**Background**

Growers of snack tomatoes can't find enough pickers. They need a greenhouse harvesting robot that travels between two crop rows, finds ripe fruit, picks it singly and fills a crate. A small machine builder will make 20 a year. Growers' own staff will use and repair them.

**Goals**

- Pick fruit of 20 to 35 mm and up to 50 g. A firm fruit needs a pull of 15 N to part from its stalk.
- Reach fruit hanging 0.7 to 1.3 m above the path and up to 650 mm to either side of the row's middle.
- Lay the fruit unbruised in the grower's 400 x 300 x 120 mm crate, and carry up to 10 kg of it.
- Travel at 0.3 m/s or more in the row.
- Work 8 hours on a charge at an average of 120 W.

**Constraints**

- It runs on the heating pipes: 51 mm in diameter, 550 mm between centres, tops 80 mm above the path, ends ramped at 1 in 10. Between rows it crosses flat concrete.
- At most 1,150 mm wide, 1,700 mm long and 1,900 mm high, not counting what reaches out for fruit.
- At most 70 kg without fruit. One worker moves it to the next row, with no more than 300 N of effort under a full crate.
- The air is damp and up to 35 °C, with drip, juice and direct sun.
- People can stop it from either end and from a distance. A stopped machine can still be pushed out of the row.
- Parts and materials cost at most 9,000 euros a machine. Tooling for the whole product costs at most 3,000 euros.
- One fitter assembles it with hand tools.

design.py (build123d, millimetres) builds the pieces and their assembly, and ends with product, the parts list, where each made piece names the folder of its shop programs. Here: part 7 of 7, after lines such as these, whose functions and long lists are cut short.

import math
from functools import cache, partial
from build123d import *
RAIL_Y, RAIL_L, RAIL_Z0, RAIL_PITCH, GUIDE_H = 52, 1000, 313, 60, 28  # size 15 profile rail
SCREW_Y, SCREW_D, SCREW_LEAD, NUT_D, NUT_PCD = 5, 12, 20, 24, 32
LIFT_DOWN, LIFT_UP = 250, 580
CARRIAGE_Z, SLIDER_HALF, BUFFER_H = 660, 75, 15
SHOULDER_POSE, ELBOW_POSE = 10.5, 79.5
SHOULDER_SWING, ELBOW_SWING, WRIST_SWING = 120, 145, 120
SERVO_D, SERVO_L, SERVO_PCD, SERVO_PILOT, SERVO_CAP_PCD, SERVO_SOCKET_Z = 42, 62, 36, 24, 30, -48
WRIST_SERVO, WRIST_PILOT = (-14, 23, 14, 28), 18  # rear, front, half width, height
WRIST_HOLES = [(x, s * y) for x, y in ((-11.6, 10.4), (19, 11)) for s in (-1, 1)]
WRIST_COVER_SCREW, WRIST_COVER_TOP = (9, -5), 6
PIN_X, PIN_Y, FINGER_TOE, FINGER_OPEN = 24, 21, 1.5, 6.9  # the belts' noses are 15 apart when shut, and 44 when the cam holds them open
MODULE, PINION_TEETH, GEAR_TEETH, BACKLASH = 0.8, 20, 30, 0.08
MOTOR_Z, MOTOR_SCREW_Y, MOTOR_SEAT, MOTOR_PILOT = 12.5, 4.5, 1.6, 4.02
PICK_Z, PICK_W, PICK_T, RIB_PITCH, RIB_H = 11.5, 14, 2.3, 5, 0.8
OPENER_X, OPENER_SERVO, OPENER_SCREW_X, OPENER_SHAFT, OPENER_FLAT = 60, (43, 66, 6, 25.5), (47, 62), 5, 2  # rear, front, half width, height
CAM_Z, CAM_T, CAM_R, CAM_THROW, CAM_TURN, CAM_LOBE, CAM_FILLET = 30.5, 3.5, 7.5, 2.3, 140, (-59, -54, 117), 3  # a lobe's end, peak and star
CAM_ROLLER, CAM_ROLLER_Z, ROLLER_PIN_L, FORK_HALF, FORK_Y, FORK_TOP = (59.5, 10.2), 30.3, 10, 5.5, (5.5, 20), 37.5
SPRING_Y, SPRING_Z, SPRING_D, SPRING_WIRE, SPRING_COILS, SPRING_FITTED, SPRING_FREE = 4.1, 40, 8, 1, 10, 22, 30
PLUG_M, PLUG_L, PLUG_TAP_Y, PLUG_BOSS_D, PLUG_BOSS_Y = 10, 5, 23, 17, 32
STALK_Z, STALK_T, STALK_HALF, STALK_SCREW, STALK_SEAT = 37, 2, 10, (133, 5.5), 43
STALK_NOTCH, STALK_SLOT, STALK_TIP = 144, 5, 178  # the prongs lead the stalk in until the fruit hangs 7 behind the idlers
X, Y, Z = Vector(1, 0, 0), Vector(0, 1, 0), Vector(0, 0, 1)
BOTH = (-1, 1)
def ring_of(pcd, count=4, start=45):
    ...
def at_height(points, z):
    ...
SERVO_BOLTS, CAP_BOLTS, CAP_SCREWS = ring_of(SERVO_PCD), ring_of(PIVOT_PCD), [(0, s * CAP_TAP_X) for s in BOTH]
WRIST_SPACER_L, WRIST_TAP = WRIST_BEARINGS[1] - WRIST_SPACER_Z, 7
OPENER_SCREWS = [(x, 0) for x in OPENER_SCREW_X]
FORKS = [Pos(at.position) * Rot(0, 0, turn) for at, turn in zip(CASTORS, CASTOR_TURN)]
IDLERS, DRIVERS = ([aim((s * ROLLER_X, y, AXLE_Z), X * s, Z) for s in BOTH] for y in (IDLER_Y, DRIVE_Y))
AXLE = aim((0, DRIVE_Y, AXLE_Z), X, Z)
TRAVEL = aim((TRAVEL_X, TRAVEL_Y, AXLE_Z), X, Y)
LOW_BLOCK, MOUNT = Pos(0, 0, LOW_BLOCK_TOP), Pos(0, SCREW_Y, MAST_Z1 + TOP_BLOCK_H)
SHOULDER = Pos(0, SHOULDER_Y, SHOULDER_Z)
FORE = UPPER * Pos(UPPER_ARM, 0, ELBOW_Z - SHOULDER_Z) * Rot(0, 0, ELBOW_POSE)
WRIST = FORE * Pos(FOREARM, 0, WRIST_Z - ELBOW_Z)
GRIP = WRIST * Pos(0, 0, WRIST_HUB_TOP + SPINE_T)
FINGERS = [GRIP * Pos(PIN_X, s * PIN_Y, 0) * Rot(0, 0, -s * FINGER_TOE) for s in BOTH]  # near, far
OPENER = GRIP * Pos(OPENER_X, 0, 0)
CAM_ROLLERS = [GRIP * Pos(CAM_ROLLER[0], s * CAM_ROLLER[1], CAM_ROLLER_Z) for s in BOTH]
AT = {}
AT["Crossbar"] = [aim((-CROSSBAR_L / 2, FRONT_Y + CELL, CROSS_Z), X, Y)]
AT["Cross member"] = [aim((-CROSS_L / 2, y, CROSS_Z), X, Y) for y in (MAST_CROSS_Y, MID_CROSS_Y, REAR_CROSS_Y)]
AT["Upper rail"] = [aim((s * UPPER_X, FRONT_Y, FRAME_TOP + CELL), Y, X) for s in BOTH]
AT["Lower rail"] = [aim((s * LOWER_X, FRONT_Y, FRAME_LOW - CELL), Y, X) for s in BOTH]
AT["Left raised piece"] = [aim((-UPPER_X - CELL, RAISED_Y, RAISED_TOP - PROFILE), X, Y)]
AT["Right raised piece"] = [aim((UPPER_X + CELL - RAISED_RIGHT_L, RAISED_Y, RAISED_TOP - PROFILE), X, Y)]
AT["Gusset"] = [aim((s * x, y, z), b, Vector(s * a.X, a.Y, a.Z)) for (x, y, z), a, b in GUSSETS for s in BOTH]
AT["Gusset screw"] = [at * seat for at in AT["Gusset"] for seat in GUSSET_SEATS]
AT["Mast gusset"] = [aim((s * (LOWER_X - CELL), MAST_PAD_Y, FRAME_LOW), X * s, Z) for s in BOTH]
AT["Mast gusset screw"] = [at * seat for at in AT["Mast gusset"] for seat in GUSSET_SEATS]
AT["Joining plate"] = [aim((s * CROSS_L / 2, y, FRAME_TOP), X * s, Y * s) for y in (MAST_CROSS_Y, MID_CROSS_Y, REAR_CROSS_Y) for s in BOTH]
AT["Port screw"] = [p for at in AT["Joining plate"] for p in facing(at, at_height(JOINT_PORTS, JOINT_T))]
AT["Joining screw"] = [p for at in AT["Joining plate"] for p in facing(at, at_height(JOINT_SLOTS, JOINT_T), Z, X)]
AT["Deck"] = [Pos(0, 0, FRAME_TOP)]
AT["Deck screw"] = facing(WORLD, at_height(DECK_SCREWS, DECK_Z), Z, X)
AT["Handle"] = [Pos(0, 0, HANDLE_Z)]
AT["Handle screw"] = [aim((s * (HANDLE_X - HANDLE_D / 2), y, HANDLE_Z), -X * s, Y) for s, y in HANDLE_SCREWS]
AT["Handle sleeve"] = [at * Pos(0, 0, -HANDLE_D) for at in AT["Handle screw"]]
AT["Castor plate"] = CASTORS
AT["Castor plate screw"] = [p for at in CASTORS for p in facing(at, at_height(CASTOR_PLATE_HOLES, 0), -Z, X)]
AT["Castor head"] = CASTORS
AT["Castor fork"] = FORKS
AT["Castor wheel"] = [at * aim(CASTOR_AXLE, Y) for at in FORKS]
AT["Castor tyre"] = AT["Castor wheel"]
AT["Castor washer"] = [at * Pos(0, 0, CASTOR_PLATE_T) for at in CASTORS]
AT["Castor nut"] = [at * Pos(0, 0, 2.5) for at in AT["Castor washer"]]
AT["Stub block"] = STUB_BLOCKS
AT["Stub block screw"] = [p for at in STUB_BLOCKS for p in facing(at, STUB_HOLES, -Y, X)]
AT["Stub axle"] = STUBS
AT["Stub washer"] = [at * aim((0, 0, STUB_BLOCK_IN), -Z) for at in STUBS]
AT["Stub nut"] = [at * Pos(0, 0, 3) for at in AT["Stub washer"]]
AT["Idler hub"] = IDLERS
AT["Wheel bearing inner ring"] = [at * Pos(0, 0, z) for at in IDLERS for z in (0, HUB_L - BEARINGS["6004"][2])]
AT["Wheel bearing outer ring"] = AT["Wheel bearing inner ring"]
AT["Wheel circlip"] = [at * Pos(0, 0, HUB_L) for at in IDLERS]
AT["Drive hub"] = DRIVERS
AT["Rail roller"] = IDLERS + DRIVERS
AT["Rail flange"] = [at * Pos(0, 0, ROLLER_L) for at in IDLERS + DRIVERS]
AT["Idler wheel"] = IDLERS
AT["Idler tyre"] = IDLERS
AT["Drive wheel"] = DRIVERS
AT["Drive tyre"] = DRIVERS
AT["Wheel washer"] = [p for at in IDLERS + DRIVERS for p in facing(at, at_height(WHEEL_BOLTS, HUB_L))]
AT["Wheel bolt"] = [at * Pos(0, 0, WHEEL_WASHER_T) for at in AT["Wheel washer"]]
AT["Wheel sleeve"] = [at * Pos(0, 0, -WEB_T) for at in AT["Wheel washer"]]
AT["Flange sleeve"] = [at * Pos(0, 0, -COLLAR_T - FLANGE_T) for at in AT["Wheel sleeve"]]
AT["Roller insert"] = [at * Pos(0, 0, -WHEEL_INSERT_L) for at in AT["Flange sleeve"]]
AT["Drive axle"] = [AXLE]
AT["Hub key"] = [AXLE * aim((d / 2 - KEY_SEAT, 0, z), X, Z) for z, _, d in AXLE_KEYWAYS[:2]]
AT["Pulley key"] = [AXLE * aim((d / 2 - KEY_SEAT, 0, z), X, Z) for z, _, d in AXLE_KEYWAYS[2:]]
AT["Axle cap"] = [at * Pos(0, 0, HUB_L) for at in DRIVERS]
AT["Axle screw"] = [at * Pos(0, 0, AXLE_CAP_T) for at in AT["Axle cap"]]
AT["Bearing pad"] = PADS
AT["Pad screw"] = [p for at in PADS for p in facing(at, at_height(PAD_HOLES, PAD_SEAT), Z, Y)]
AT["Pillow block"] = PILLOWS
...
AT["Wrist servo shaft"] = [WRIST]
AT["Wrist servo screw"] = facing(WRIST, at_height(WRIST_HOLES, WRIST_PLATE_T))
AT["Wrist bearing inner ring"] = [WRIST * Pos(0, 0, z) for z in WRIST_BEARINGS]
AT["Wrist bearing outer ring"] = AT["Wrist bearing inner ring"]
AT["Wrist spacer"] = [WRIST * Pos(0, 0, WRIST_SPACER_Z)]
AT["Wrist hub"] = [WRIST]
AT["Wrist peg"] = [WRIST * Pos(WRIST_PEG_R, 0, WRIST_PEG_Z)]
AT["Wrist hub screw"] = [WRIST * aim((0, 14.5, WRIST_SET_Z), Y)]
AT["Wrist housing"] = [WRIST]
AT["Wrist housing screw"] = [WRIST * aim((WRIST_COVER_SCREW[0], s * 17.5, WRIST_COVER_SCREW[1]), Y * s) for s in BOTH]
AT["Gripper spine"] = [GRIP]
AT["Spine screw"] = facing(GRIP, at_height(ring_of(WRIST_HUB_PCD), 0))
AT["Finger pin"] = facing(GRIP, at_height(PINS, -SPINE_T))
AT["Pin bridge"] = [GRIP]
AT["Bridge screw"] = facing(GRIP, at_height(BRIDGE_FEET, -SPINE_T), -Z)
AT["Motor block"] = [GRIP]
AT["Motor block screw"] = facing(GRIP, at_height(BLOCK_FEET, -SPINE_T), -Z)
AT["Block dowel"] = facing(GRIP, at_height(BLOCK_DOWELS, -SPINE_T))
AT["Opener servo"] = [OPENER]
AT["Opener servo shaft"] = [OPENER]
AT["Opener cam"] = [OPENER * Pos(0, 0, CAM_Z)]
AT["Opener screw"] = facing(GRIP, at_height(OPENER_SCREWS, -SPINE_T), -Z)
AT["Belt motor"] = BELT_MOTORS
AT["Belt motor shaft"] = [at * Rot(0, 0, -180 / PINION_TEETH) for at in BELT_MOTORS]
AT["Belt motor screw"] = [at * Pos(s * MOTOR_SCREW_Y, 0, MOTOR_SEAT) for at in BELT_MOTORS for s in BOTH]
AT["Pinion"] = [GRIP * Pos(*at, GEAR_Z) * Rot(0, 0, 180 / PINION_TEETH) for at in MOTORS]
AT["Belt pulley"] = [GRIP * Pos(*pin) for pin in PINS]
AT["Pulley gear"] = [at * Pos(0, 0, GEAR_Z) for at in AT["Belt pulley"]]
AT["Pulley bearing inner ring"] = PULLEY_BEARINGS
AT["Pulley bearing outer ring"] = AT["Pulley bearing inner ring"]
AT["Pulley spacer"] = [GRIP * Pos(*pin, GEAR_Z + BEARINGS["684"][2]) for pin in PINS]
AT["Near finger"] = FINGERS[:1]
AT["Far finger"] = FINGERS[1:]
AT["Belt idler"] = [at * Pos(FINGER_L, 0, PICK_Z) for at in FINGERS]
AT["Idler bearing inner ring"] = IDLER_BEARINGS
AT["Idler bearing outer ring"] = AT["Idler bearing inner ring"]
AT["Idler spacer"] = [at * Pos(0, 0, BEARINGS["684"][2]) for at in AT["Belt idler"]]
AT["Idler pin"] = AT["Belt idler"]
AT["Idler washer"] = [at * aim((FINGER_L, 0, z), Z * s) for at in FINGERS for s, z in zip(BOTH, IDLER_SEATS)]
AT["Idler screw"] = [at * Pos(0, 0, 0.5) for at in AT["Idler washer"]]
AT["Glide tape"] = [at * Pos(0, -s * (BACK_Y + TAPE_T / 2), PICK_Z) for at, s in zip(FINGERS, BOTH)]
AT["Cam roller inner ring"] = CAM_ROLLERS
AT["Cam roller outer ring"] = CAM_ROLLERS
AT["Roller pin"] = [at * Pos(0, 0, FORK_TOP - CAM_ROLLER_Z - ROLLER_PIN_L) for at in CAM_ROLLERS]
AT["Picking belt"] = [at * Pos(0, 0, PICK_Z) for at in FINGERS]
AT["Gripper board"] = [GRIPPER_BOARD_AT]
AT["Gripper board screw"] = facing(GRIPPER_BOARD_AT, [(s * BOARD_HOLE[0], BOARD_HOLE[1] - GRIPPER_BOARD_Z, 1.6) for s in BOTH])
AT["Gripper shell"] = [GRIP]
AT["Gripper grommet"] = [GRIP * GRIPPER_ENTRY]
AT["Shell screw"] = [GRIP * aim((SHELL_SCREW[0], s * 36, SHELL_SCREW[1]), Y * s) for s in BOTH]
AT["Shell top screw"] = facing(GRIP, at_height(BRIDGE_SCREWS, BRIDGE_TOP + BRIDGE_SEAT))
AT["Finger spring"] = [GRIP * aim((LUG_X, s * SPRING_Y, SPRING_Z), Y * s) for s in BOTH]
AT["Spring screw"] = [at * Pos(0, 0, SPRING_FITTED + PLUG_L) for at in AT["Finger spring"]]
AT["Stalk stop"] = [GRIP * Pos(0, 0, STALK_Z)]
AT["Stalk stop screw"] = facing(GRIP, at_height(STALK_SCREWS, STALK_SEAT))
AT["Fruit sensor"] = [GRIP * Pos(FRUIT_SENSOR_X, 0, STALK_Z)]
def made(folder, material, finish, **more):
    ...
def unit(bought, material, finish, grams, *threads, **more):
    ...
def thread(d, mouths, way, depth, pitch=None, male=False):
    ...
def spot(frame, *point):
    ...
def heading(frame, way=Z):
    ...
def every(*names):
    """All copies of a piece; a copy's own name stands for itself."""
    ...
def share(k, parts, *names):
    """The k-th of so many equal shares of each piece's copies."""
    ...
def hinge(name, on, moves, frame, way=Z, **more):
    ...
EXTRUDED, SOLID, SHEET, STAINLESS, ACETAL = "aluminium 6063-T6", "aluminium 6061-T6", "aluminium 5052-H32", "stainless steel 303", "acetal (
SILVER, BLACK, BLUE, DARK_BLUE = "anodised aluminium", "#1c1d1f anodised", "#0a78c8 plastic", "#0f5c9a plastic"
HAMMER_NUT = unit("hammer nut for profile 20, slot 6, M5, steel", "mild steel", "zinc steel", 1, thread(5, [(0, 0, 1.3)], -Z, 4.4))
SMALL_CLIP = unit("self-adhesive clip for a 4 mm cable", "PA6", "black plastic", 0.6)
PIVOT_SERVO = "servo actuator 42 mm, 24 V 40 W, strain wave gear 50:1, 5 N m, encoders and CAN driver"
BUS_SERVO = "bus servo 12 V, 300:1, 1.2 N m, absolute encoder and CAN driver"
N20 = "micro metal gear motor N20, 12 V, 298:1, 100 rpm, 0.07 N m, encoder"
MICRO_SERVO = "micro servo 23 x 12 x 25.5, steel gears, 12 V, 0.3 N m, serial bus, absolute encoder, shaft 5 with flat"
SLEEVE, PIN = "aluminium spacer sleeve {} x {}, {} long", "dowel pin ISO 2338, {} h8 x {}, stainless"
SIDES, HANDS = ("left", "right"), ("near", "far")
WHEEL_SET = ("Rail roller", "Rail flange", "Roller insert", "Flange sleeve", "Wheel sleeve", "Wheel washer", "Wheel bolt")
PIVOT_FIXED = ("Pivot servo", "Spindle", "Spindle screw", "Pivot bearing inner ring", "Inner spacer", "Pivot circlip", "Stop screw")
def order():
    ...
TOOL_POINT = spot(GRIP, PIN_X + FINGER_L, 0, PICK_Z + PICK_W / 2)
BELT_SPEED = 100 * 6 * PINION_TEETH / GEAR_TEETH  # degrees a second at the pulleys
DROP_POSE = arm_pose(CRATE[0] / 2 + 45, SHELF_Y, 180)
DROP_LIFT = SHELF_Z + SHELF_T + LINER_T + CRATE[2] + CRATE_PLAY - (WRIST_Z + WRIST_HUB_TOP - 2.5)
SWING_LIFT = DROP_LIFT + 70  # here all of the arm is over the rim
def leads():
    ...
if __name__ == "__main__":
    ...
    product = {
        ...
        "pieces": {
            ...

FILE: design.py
            "Pivot servo": unit(PIVOT_SERVO, "aluminium", "black paint", 330, thread(3, at_height(SERVO_BOLTS, 0), -Z, 7), thread(3, at_height(ring_of(SERVO_CAP_PCD, 2, 0), -SERVO_L), Z, 7)),
            "Pivot servo shaft": unit(PIVOT_SERVO, "steel", "steel", 40),
            "Spindle": made("spindle", STAINLESS, "stainless steel"),
            "Spindle screw": {"bought": "ISO4762 M3x12", "finish": "stainless steel"},
            "Pivot bearing inner ring": {"bought": "BEARING 6805"},
            "Pivot bearing outer ring": {"bought": "BEARING 6805"},
            "Bearing spacer": made("bearing_spacer", SOLID, "aluminium"),
            "Inner spacer": made("inner_spacer", SOLID, "aluminium"),
            "Pivot circlip": unit("shaft circlip DIN 471 25 x 1.2, groove 23.9 x 1.3", "spring steel", "blackened spring steel", 1.9, flexible=True),
            "Pivot hub": made("pivot_hub", SOLID, SILVER),
            "Stop pin": {"bought": "ISO2338 5x14"},
            "Stop screw": {"bought": "ISO4762 M4x6", "finish": "stainless steel"},
            "Drive cap": made("drive_cap", SOLID, SILVER),
            "Drive cap screw": {"bought": "ISO4762 M4x12", "finish": "stainless steel"},
            "Key screw": {"bought": "ISO4026 M3x8"},
            "Upper arm bar": made("upper_arm_bar", EXTRUDED, SILVER),
            "Tongue screw": {"bought": "ISO10642 M5x12"},
            "Upper arm nut": HAMMER_NUT,
            "Arm clamp": unit("nylon P-clip 6 mm, 10 wide, M5, black", "PA6", "black plastic", 0.65, flexible=True),
            "Arm clamp washer": {"bought": "ISO7089 M5"},
            "Arm clamp screw": {"bought": "ISO7380 M5x8", "finish": "stainless steel"},
            "Servo cap": made("servo_cap", "PETG", BLUE),
            "Servo cap screw": {"bought": "ISO7380 M3x8", "finish": "stainless steel"},
            "Servo collar": made("servo_collar", "PETG", DARK_BLUE),
            "Shoulder lid": made("shoulder_lid", "PETG", "#a9adb0 plastic"),
            "Shoulder lid washer": {"bought": "NYLON M3"},
            "Shoulder lid screw": {"bought": "ISO7380 M3x8", "finish": "stainless steel"},
            "Elbow housing": made("elbow_housing", "PETG", BLUE),
            "Elbow housing screw": {"bought": "ISO7380 M3x8", "finish": "stainless steel"},
            "Forearm root": made("forearm_root", SOLID, "aluminium"),
            "Forearm bar": made("forearm_bar", EXTRUDED, SILVER),
            "Root screw": {"bought": "ISO4762 M5x10", "finish": "stainless steel"},
            "Splitter": unit("self-adhesive splitter, one plug in and two out, six poles, 30 V 10 A", "PA6", "black plastic", 10),
            "Elbow cover": made("elbow_cover", "PETG", BLUE),
            "Elbow grommet": unit("split rubber grommet for a 12 mm hole, gripping a 6 mm cable, 2.4 mm panel", "rubber", "black rubber", 0.9, flexible=True),
            "Forearm clip": SMALL_CLIP,
            "Elbow cover screw": {"bought": "ISO4762 M4x70", "finish": "stainless steel"},
            "Wrist bracket": made("wrist_bracket", SOLID, BLACK),
            "Wrist bracket screw": {"bought": "ISO4762 M5x16", "finish": "stainless steel"},
            "Wrist cleat": made("wrist_cleat", SOLID, "aluminium"),
            "Cleat bolt": {"bought": "ISO4762 M5x12", "finish": "stainless steel"},
            "Cleat screw": {"bought": "ISO4762 M3x25", "finish": "stainless steel"},
            "Forearm nut": HAMMER_NUT,
            "Wrist servo": unit(BUS_SERVO, "aluminium", "black paint", 62, thread(2.5, at_height(WRIST_HOLES, 0), -Z, WRIST_TAP), *[thread(2.5, [(WRIST_COVER_SCREW[0], s * WRIST_SERVO[2], WRIST_COVER_SCREW[1])], -Y * s, 5) for s in BOTH]),
            "Wrist servo shaft": unit(BUS_SERVO, "steel", "steel", 6),
            "Wrist servo screw": {"bought": "ISO4762 M2.5x16", "finish": "stainless steel"},
            "Wrist bearing inner ring": {"bought": "BEARING 6801"},
            "Wrist bearing outer ring": {"bought": "BEARING 6801"},
            "Wrist spacer": made("wrist_spacer", SOLID, "aluminium"),
            "Wrist hub": made("wrist_hub", SOLID, BLACK),
            "Wrist peg": {"bought": "ISO2338 3x10"},
            "Wrist hub screw": {"bought": "ISO4026 M4x12"},
            "Wrist housing": made("wrist_housing", "PETG", BLUE),
            "Wrist housing screw": {"bought": "ISO4762 M2.5x8", "finish": "stainless steel"},
            "Gripper spine": made("gripper_spine", SHEET, BLACK),
            "Spine screw": {"bought": "ISO4762 M3x10", "finish": "stainless steel"},
            "Finger pin": unit(PIN.format(4, 40), STAINLESS, "stainless steel", 3.9),
            "Pin bridge": made("pin_bridge", SOLID, "aluminium"),
            "Bridge screw": {"bought": "ISO7380 M3x10", "finish": "stainless steel"},
            "Motor block": made("motor_block", "PA12", "dark grey plastic"),
            "Motor block screw": {"bought": "TAPPING 2.9x13"},
            "Block dowel": {"bought": "ISO2338 2x8"},
            "Opener servo": unit(MICRO_SERVO, "aluminium", "black paint", 19, thread(2.5, [(x - OPENER_X, y, 0) for x, y in OPENER_SCREWS], Z, 5)),
            "Opener servo shaft": unit(MICRO_SERVO, "steel", "steel", 1.5),
            "Opener cam": made("opener_cam", "stainless steel 420", "stainless steel"),
            "Opener screw": {"bought": "ISO4762 M2.5x8", "finish": "stainless steel"},
            "Belt motor": unit(N20, "steel", "zinc steel", 10.5, thread(1.6, [(s * MOTOR_SCREW_Y, 0, 0) for s in BOTH], -Z, 1.5)),
            "Belt motor shaft": unit(N20, "steel", "steel", 1.5),
            "Belt motor screw": {"bought": "ISO4762 M1.6x3", "finish": "stainless steel"},
            "Pinion": made("pinion", "brass C360", "brass"),
            "Belt pulley": made("belt_pulley", SOLID, "aluminium"),
            "Pulley gear": made("pulley_gear", ACETAL, "white plastic"),
            "Pulley bearing inner ring": {"bought": "BEARING 684"},
            "Pulley bearing outer ring": {"bought": "BEARING 684"},
            "Pulley spacer": made("pulley_spacer", "brass C360", "brass"),
            "Near finger": made("near_finger", "PA12", BLUE),
            "Far finger": made("far_finger", "PA12", BLUE),
            "Belt idler": made("belt_idler", SOLID, "aluminium"),
            "Idler bearing inner ring": {"bought": "BEARING 684"},
            "Idler bearing outer ring": {"bought": "BEARING 684"},
            "Idler spacer": made("idler_spacer", "brass C360", "brass"),
            "Idler pin": unit("precision shaft 4 h8 x 14, tapped M2.5 through, stainless", STAINLESS, "stainless steel", 0.9, thread(2.5, [(0, 0, 0)], Z, PICK_W)),
            "Idler washer": {"bought": "ISO7089 M2.5"},
            "Idler screw": {"bought": "ISO4762 M2.5x8", "finish": "stainless steel"},
            "Glide tape": unit("self-adhesive glide tape of PTFE-coated glass cloth, 14 x 0.25, 112 long", "fabric", "white plastic", 0.8),
            "Cam roller inner ring": {"bought": "BEARING 684"},
            "Cam roller outer ring": {"bought": "BEARING 684"},
            "Roller pin": unit(PIN.format(4, ROLLER_PIN_L), STAINLESS, "stainless steel", 1),
            "Picking belt": unit("timing belt T2.5, 14 wide, endless, 305 long, 122 teeth faced with fabric, with a cross-ribbed silicone back, food grade", "rubber", "dark grey rubber", 12, flexible=True),
            "Gripper board": made("gripper_board", "FR4", "green"),
            "Gripper board screw": {"bought": "TAPPING 2.2x6.5"},
            "Gripper shell": made("gripper_shell", "PA12", BLUE),
            "Gripper grommet": unit("split rubber grommet for an 8 mm hole, gripping a 4 mm cable, 2 mm panel", "rubber", "black rubber", 0.4, flexible=True),
            "Shell screw": {"bought": "TAPPING 2.9x9.5"},
            "Shell top screw": {"bought": "ISO4762 M3x10", "finish": "stainless steel"},
            "Finger spring": made("finger_spring", "stainless steel 304", "stainless steel"),
            "Spring screw": unit("nylon set screw M10 x 5, hexagon socket 5", "PA6", BLUE, 0.4, thread(PLUG_M, [(0, 0, 0)], -Z, PLUG_L, male=True)),
            "Stalk stop": made("stalk_stop", "stainless steel 304", "black paint"),
            "Stalk stop screw": {"bought": "ISO10642 M3x6", "finish": "stainless steel"},
            "Fruit sensor": unit("reflective infrared sensor, potted, 3.3 V", "PC", "black plastic", 1),
        },
        "bodies": {
            "frame": [],
            **{f"{side} castor": [f"Castor fork-{k + 1}"] for k, side in enumerate(SIDES)},
            **{f"{side} castor wheel": share(k, 2, "Castor wheel", "Castor tyre") for k, side in enumerate(SIDES)},
            **{f"{side} wheel": share(k, 2, "Idler hub", "Idler wheel", "Idler tyre", "Wheel bearing outer ring") + share(k, 4, *WHEEL_SET) for k, side in enumerate(SIDES)},
            "drive axle": every("Drive axle", "Drive hub", "Drive wheel", "Drive tyre", "Hub key", "Pulley key", "Axle cap", "Axle screw", "Pillow insert", "Insert screw", "Axle pulley", "Pulley screw-1") + share(1, 2, *WHEEL_SET),
            "travel motor shaft": every("Travel motor shaft", "Motor pulley", "Pulley screw-2"),
            "lift screw": every("Ball screw", "Low bearing inner ring", "Screw circlip", "Thrust bearing inner ring", "Lock nut", "Coupling", "Lift motor shaft"),
            "carriage": every("Guide block", "Ball nut", "Ball nut screw", "Slider", "Slider screw", "Table", "Table screw", "Chain arm", "Chain arm screw", "Sensor plate", "Sensor plate screw", "Camera holder", "Camera",
                              "Camera screw", "Camera plug", "Depth riser", "Depth sensor", "Depth sensor screw", "Lamp holder", "Holder screw", "Lamp bar", "Lead clamp", "Clamp washer", "Clamp screw",
                              "Side frame", "Side frame screw", "Lamp grommet", "Side bar", "Side bar screw", "Side bar cap", "Work lamp",
                              "Strip glide", "Strip shoe", "Shoe felt", "Shoe screw", "Junction box", "USB hub", "Junction screw", "Bar end screw", "Shoulder bracket", "Bracket screw", "Servo cap", "Servo cap screw",
                              "Servo collar") + share(0, 2, "Chain end", "Chain screw", *PIVOT_FIXED),
            "upper arm": every("Pivot servo shaft", "Pivot bearing outer ring", "Bearing spacer", "Pivot hub", "Drive cap", "Drive cap screw", "Key screw", "Upper arm bar", "Tongue screw", "Upper arm nut", "Elbow housing", "Elbow housing screw",
                               "Stop pin", "Arm clamp", "Arm clamp washer", "Arm clamp screw", "Shoulder lid", "Shoulder lid washer", "Shoulder lid screw"),
            "forearm": every("Forearm root", "Forearm bar", "Root screw", "Elbow cover", "Elbow grommet", "Elbow cover screw", "Forearm clip", "Wrist bracket", "Wrist bracket screw", "Wrist cleat", "Cleat bolt", "Cleat screw", "Forearm nut", "Wrist servo",
                             "Splitter", "Wrist servo screw", "Wrist bearing outer ring", "Wrist spacer", "Wrist housing", "Wrist housing screw") + share(1, 2, *PIVOT_FIXED),
            "gripper": every("Wrist servo shaft", "Wrist bearing inner ring", "Wrist hub", "Wrist hub screw", "Gripper spine", "Spine screw", "Finger pin", "Motor block", "Motor block screw", "Belt motor", "Belt motor screw",
                             "Pulley bearing inner ring", "Pulley spacer", "Gripper board", "Gripper board screw", "Gripper shell", "Gripper grommet", "Shell screw", "Finger spring", "Spring screw", "Stalk stop", "Stalk stop screw", "Fruit sensor",
                             "Wrist peg", "Block dowel", "Opener servo", "Opener screw", "Pin bridge", "Bridge screw", "Shell top screw"),
            "opener cam": every("Opener servo shaft", "Opener cam"),
            **{f"{hand} finger": [f"{hand.title()} finger-1"] + share(k, 2, "Idler pin", "Idler washer", "Idler screw", "Idler bearing inner ring", "Idler spacer", "Picking belt", "Glide tape", "Roller pin", "Cam roller inner ring")
               for k, hand in enumerate(HANDS)},
            **{f"{hand} roller": share(k, 2, "Cam roller outer ring") for k, hand in enumerate(HANDS)},
            **{f"{hand} pulley": share(k, 2, "Belt pulley", "Pulley gear", "Pulley bearing outer ring") for k, hand in enumerate(HANDS)},
            **{f"{hand} idler": share(k, 2, "Belt idler", "Idler bearing outer ring") for k, hand in enumerate(HANDS)},
            **{f"{hand} pinion": share(k, 2, "Pinion", "Belt motor shaft") for k, hand in enumerate(HANDS)},
        },
        # Screws in metal are set with medium thread locker; nuts on axles and castors lock themselves
        "joins": [
            *[[copy, f"{seat}-{k // per + 1}", "press"] for name, seat, per in (
                ("Wheel bearing outer ring", "Idler hub", 2), ("Pivot bearing outer ring", "Pivot hub", 2), ("Pulley bearing outer ring", "Belt pulley", 2), ("Idler bearing outer ring", "Belt idler", 2),
                ("Wrist bearing outer ring", "Wrist bracket", 2), ("Stop pin", "Pivot hub", 1), ("Wrist peg", "Wrist hub", 1), ("Block dowel", "Gripper spine", 2), ("Shelf nut", "Shelf arm", 4),
                ("Pole boot", "Battery", 2), ("Isolator knob", "Isolator", 1), ("Pulley gear", "Belt pulley", 1), ("Camera plug", "Camera", 1)) for k, copy in enumerate(every(name))],
            *[[f"{name}-{k + 1}", f"{hand.title()} finger-1", how] for name, how in (("Roller pin", "press"), ("Glide tape", "glue")) for k, hand in enumerate(HANDS)],
            ["Control box front-1", "Control box rear-1", "weld"], *[["Control box step-1", f"Control box {half}-1", "weld"] for half in ("front", "rear")],  # the box is set on a bead of sealant
            *[[ring, "Wrist hub-1", "glue"] for ring in every("Wrist bearing inner ring")], ["Opener cam-1", "Opener servo shaft-1", "glue"],  # with retaining compound
            *[[sleeve, "Handle-1", "glue"] for sleeve in every("Handle sleeve")], *[[f"Shoe felt-{n}", f"Strip shoe-{n}", "glue"] for n in (1, 2)],
            *[[fuse, "Power box-1", "glue"] for fuse in every("Charge fuse", "Converter fuse")], ["Servo collar-1", "Shoulder bracket-1", "glue"], ["Landing mat-1", "Shelf liner-1", "rests"],
            *[[nut, f"Control box {half}-1", "press"] for k, half in enumerate(("front", "rear")) for nut in share(k, 2, "Clinch nut")], *[[nut, "Deck-1", "press"] for nut in every("Deck nut")],
            *[[f"Pinion-{n}", f"Belt motor shaft-{n}", "glue"] for n in (1, 2)],  # the flat drives it, retaining compound keeps it on
            *[[pin, "Gripper spine-1", "glue"] for pin in every("Finger pin")],  # with retaining compound; the bridge holds their upper ends
            *[[seal, wall, "press"] for wall, seals in (("Power box-1", ("Supply seal", "Driver lead seal")), ("Control box front-1", ("Mast lead seal", "Harness seal")), ("Deck-1", ("Deck grommet",))) for seal in every(*seals)],  # rubber squeezed in its hole
            ["Coupling-1", "Ball screw-1", "clamp"], ["Coupling-1", "Lift motor shaft-1", "clamp"],
            ["Strap-1", "Battery-1", "tie"], ["Strap-1", "Deck-1", "tie"],  # drawn tight by its buckle
            *[[clip, "Mast body-1", "glue"] for clip in every("Cable clip", "Stop lead clip", "Magnet strip")], *[[clip, "Forearm bar-1", "glue"] for clip in every("Forearm clip")],
            ["Lid gasket-1", "Control box lid-1", "glue"], ["Strip glide-1", "Slider-1", "glue"], ["Splitter-1", "Forearm root-1", "glue"],
            ["Shelf liner-1", "Shelf-1", "glue"], ["Fruit sensor-1", "Gripper shell-1", "glue"], *[[bar, "Lamp holder-1", "glue"] for bar in every("Lamp bar")],
        ],

        "joints": [
            hinge("travel", "frame", "drive axle", AXLE),
            hinge("travel motor", "frame", "travel motor shaft", TRAVEL),
            *[hinge(f"{side} wheel", "frame", f"{side} wheel", Pos(at.position), X) for side, at in zip(SIDES, IDLERS)],
            *[hinge(f"{side} swivel", "frame", f"{side} castor", at) for side, at in zip(SIDES, FORKS)],
            *[hinge(f"{side} castor wheel", f"{side} castor", f"{side} castor wheel", at) for side, at in zip(SIDES, AT["Castor wheel"])],
            {"name": "lift", "type": "slide", "on": "frame", "moves": "carriage", "at": [0, RAIL_Y, CARRIAGE_Z], "axis": [0, 0, 1], "range": [-LIFT_DOWN, LIFT_UP]},
            hinge("lift screw", "frame", "lift screw", MOUNT),
            hinge("shoulder", "carriage", "upper arm", SHOULDER, range=[-SHOULDER_SWING - SHOULDER_POSE, SHOULDER_SWING - SHOULDER_POSE]),
            hinge("elbow", "upper arm", "forearm", FORE, range=[-ELBOW_SWING - ELBOW_POSE, ELBOW_SWING - ELBOW_POSE]),
            hinge("wrist", "forearm", "gripper", WRIST, range=[-WRIST_SWING, WRIST_SWING]),
            hinge("opener", "gripper", "opener cam", OPENER, range=[0, CAM_TURN]),
            *[joint for k, (hand, s) in enumerate(zip(HANDS, BOTH)) for joint in (
                hinge(f"{hand} finger", "gripper", f"{hand} finger", FINGERS[k], Z * s, range=[0, FINGER_OPEN]),
                hinge(f"{hand} belt", "gripper", f"{hand} pulley", FINGERS[k], Z * -s),  # forward draws the fruit in
                hinge(f"{hand} idler", f"{hand} finger", f"{hand} idler", AT["Belt idler"][k], Z * -s),
                hinge(f"{hand} roller", f"{hand} finger", f"{hand} roller", CAM_ROLLERS[k]),
                hinge(f"{hand} pinion", "gripper", f"{hand} pinion", AT["Pinion"][k], Z * -s))],
        ],
        "stops": [{"joint": "lift", "at": -LIFT_DOWN, "between": ["Ball nut-1", "Buffer-1"]}, {"joint": "lift", "at": LIFT_UP, "between": ["Slider-1", "Buffer-2"]},
                  *[{"joint": f"{hand} finger", "at": at, "between": [f"{hand.title()} finger-1", "Gripper shell-1"]} for hand in HANDS for at in (0, FINGER_OPEN)]],
        "couples": [
            {"follows": "travel motor", "drive": "travel", "between": ["Motor pulley-1", "Axle pulley-1"], "belt": "Travel belt-1"},
            {"follows": "lift screw", "drive": "lift", "ratio": -360 / SCREW_LEAD, "between": ["Ball screw-1", "Ball nut-1"], "unit": True},
            *[{"follows": f"{hand} pinion", "drive": f"{hand} belt", "ratio": -GEAR_TEETH / PINION_TEETH, "between": [f"Pinion-{k + 1}", f"Pulley gear-{k + 1}"]} for k, hand in enumerate(HANDS)],
            *[{"follows": f"{hand} idler", "drive": f"{hand} belt", "between": [f"Belt idler-{k + 1}", f"Belt pulley-{k + 1}"], "belt": f"Picking belt-{k + 1}"} for k, hand in enumerate(HANDS)],
        ],
        "followers": [{"joint": f"{hand} finger", "between": [f"Cam roller outer ring-{k + 1}", "Opener cam-1"], "toward": -1} for k, hand in enumerate(HANDS)],
        "bends": [["Cover strip-1", copy] for copy in every("Slider", "Strip glide", "Strip shoe", "Shoe felt", "Shoe screw")],
        "springs": [{"copy": f"Finger spring-{k + 1}", "from": [f"{hand} finger", spot(at, 0, 0, 0)], "to": ["gripper", spot(at, 0, 0, SPRING_FITTED)]} for k, (hand, at) in enumerate(zip(HANDS, AT["Finger spring"]))],
        "slings": [["Cable chain-1", "frame", "carriage"]],
        "rolls": {"along": [0, -1, 0], "wheels": [["travel", "Drive tyre-1", "Drive tyre-2"], ["left wheel", "Idler tyre-1"], ["right wheel", "Idler tyre-2"]], "driven_by": "travel"},
        "drives": [
            {"joint": "travel", "by": ["Travel motor-1", "Travel motor shaft-1"], "rated": 8, "peak": 20, "speed": 450, "brake": True},
            {"joint": "lift", "by": ["Lift motor-1", "Lift motor shaft-1"], "rated": 147, "peak": 250, "speed": 400, "brake": True},
            *[{"joint": joint, "by": [f"Pivot servo-{k + 1}", f"Pivot servo shaft-{k + 1}"], "rated": 5, "peak": 10, "speed": 180} for k, joint in enumerate(("shoulder", "elbow"))],
            {"joint": "wrist", "by": ["Wrist servo-1", "Wrist servo shaft-1"], "rated": 1.2, "peak": 2.4, "speed": 270},
            {"joint": "opener", "by": ["Opener servo-1", "Opener servo shaft-1"], "rated": 0.3, "peak": 0.6, "speed": 400},
            *[{"joint": f"{hand} belt", "by": [f"Belt motor-{k + 1}", f"Belt motor shaft-{k + 1}"], "rated": 0.09, "peak": 0.28, "speed": round(BELT_SPEED)} for k, hand in enumerate(HANDS)],
        ],
        "tools": [{"on": "Gripper shell-1", "at": TOOL_POINT, "payload_kg": 0.05}],
        "carries": [{"on": ["Shelf-1"], "newtons": 100}],  # the grower's crate with up to 10 kg of fruit
        # Rails
        #   Battery, 25.6 V, 50 A, with its own protection: 10 mm2 leads through the isolator to the fuse block (main fuse 40 A).
        #   It is charged at 10 A, up to 29.2 V, through the socket and a fuse of 15 A on the isolator's battery side, so the isolator may be off. All on the two 25.6 V rails bears 30 V.
        #   Drive rail, 25.6 V, 38 A peak, through two contactors in series and back to the fuse block: travel driver (12 A peak, fuse 15 A), lift driver (15 A peak, fuse 15 A),
        #   both pivot servos by way of the motion board's bus bars (4 A peak each, fuse 10 A), converter (fuse 5 A). Junction box and splitter bear those 10 A.
        #   The precharge module fills their capacitors at 2.6 A before the second contactor closes.
        #   Logic rail, 25.6 V, fuse 5 A, looped from unit to unit: computer, safety relay, radio stop, filter fan, release switch, motion board, both pipe end sensors.
        #   12 V from the converter, fused at its output with 3 A, which the wrist's loop (0.5 mm2) and the gripper's plug bear: wrist servo, USB hub, lamps, and behind its own polyfuse of 1.1 A the gripper board with the opener.
        #   5 V, 0.9 A a port, from the USB hub: camera and depth sensor, 0.4 A each. 3.3 V, from each board's regulator: controllers, belt encoders, fruit sensor.
        # Who drives and reads what
        #   Travel motor, its encoder and brake: travel driver, 8 mm cable through the deck. While the release switch is held, it takes both poles of that brake off the driver and lays them on the logic rail: the trolley can be pushed.
        #   Lift motor, its encoder and brake: lift driver, 7 mm cable up the mast's back. It halts when its force is 40 N off what the carriage needs: 30 N m at the shoulder, whose bearings stand 43.
        #   Shoulder, elbow and wrist servos have their drivers and encoders inside. One cable (25.6 V, 12 V, switched lamp line, CAN) runs up the chain to the junction box, which feeds the shoulder, the hub and the lamps;
        #   it goes on along the upper arm to the splitter, which feeds elbow and wrist. The wrist's two sockets pass 12 V and CAN on to the gripper.
        #   Belt motors and their encoders, opener, fruit sensor: gripper board. Both pipe end sensors, the lamps' switch and the CAN bus: motion board, which the computer commands.
        #   The antenna has two coaxial leads: 868 MHz to the radio stop, 2.4 GHz to the computer.
        #   Each stop button, and the radio stop that the workers carry, opens both channels of the safety relay. That drops both contactors, so all drives lose power and both brakes close.
        #   The socket's pilot contacts lie in the first channel: with its cap off for the charger's plug, nothing can drive.
        #   The reset button works only once the mirror contacts of both have closed.
        "cables": leads(),
        "order": order(),

        "show": [
            {"move": {"travel": 120, "shoulder": -45, "elbow": 50, "wrist": -5}, "seconds": 1.1},  # on to the next truss, arm drawn in
            {"move": {"lift": 330, "opener": CAM_TURN}, "seconds": 1},
            {"move": {"shoulder": 25, "elbow": -35, "wrist": 10}, "seconds": 0.8},  # the open fingers pass the fruit, and the prongs take its stalk
            {"move": {"opener": 0}, "seconds": 0.4},
            {"move": {"near belt": 180, "far belt": 180}, "seconds": 0.5},  # the belts pull it off and draw it in under the sensor
            {"move": {**DROP_POSE, "lift": SWING_LIFT}, "seconds": 1.3},  # back to the crate's side
            {"move": {"lift": DROP_LIFT}, "seconds": 0.3},  # down to its rim
            {"move": {"opener": CAM_TURN}, "seconds": 0.4},  # and let it go
            {"move": {"lift": SWING_LIFT}, "seconds": 0.3},
            {"move": {"shoulder": 0, "elbow": 0, "wrist": 0, "lift": 0, "opener": 0}, "seconds": 1},
        ],
        "spec": {"grams": 53000, "volts": 25.6, "watts": 120, "run_hours": 8,
                 "loads": [{"on": "Stalk stop-1", "newtons": 15, "way": heading(GRIP, -X), "at": spot(GRIP, STALK_NOTCH, 0, STALK_Z + STALK_T / 2)}]},  # the stalk, as the fruit is pulled off
    }
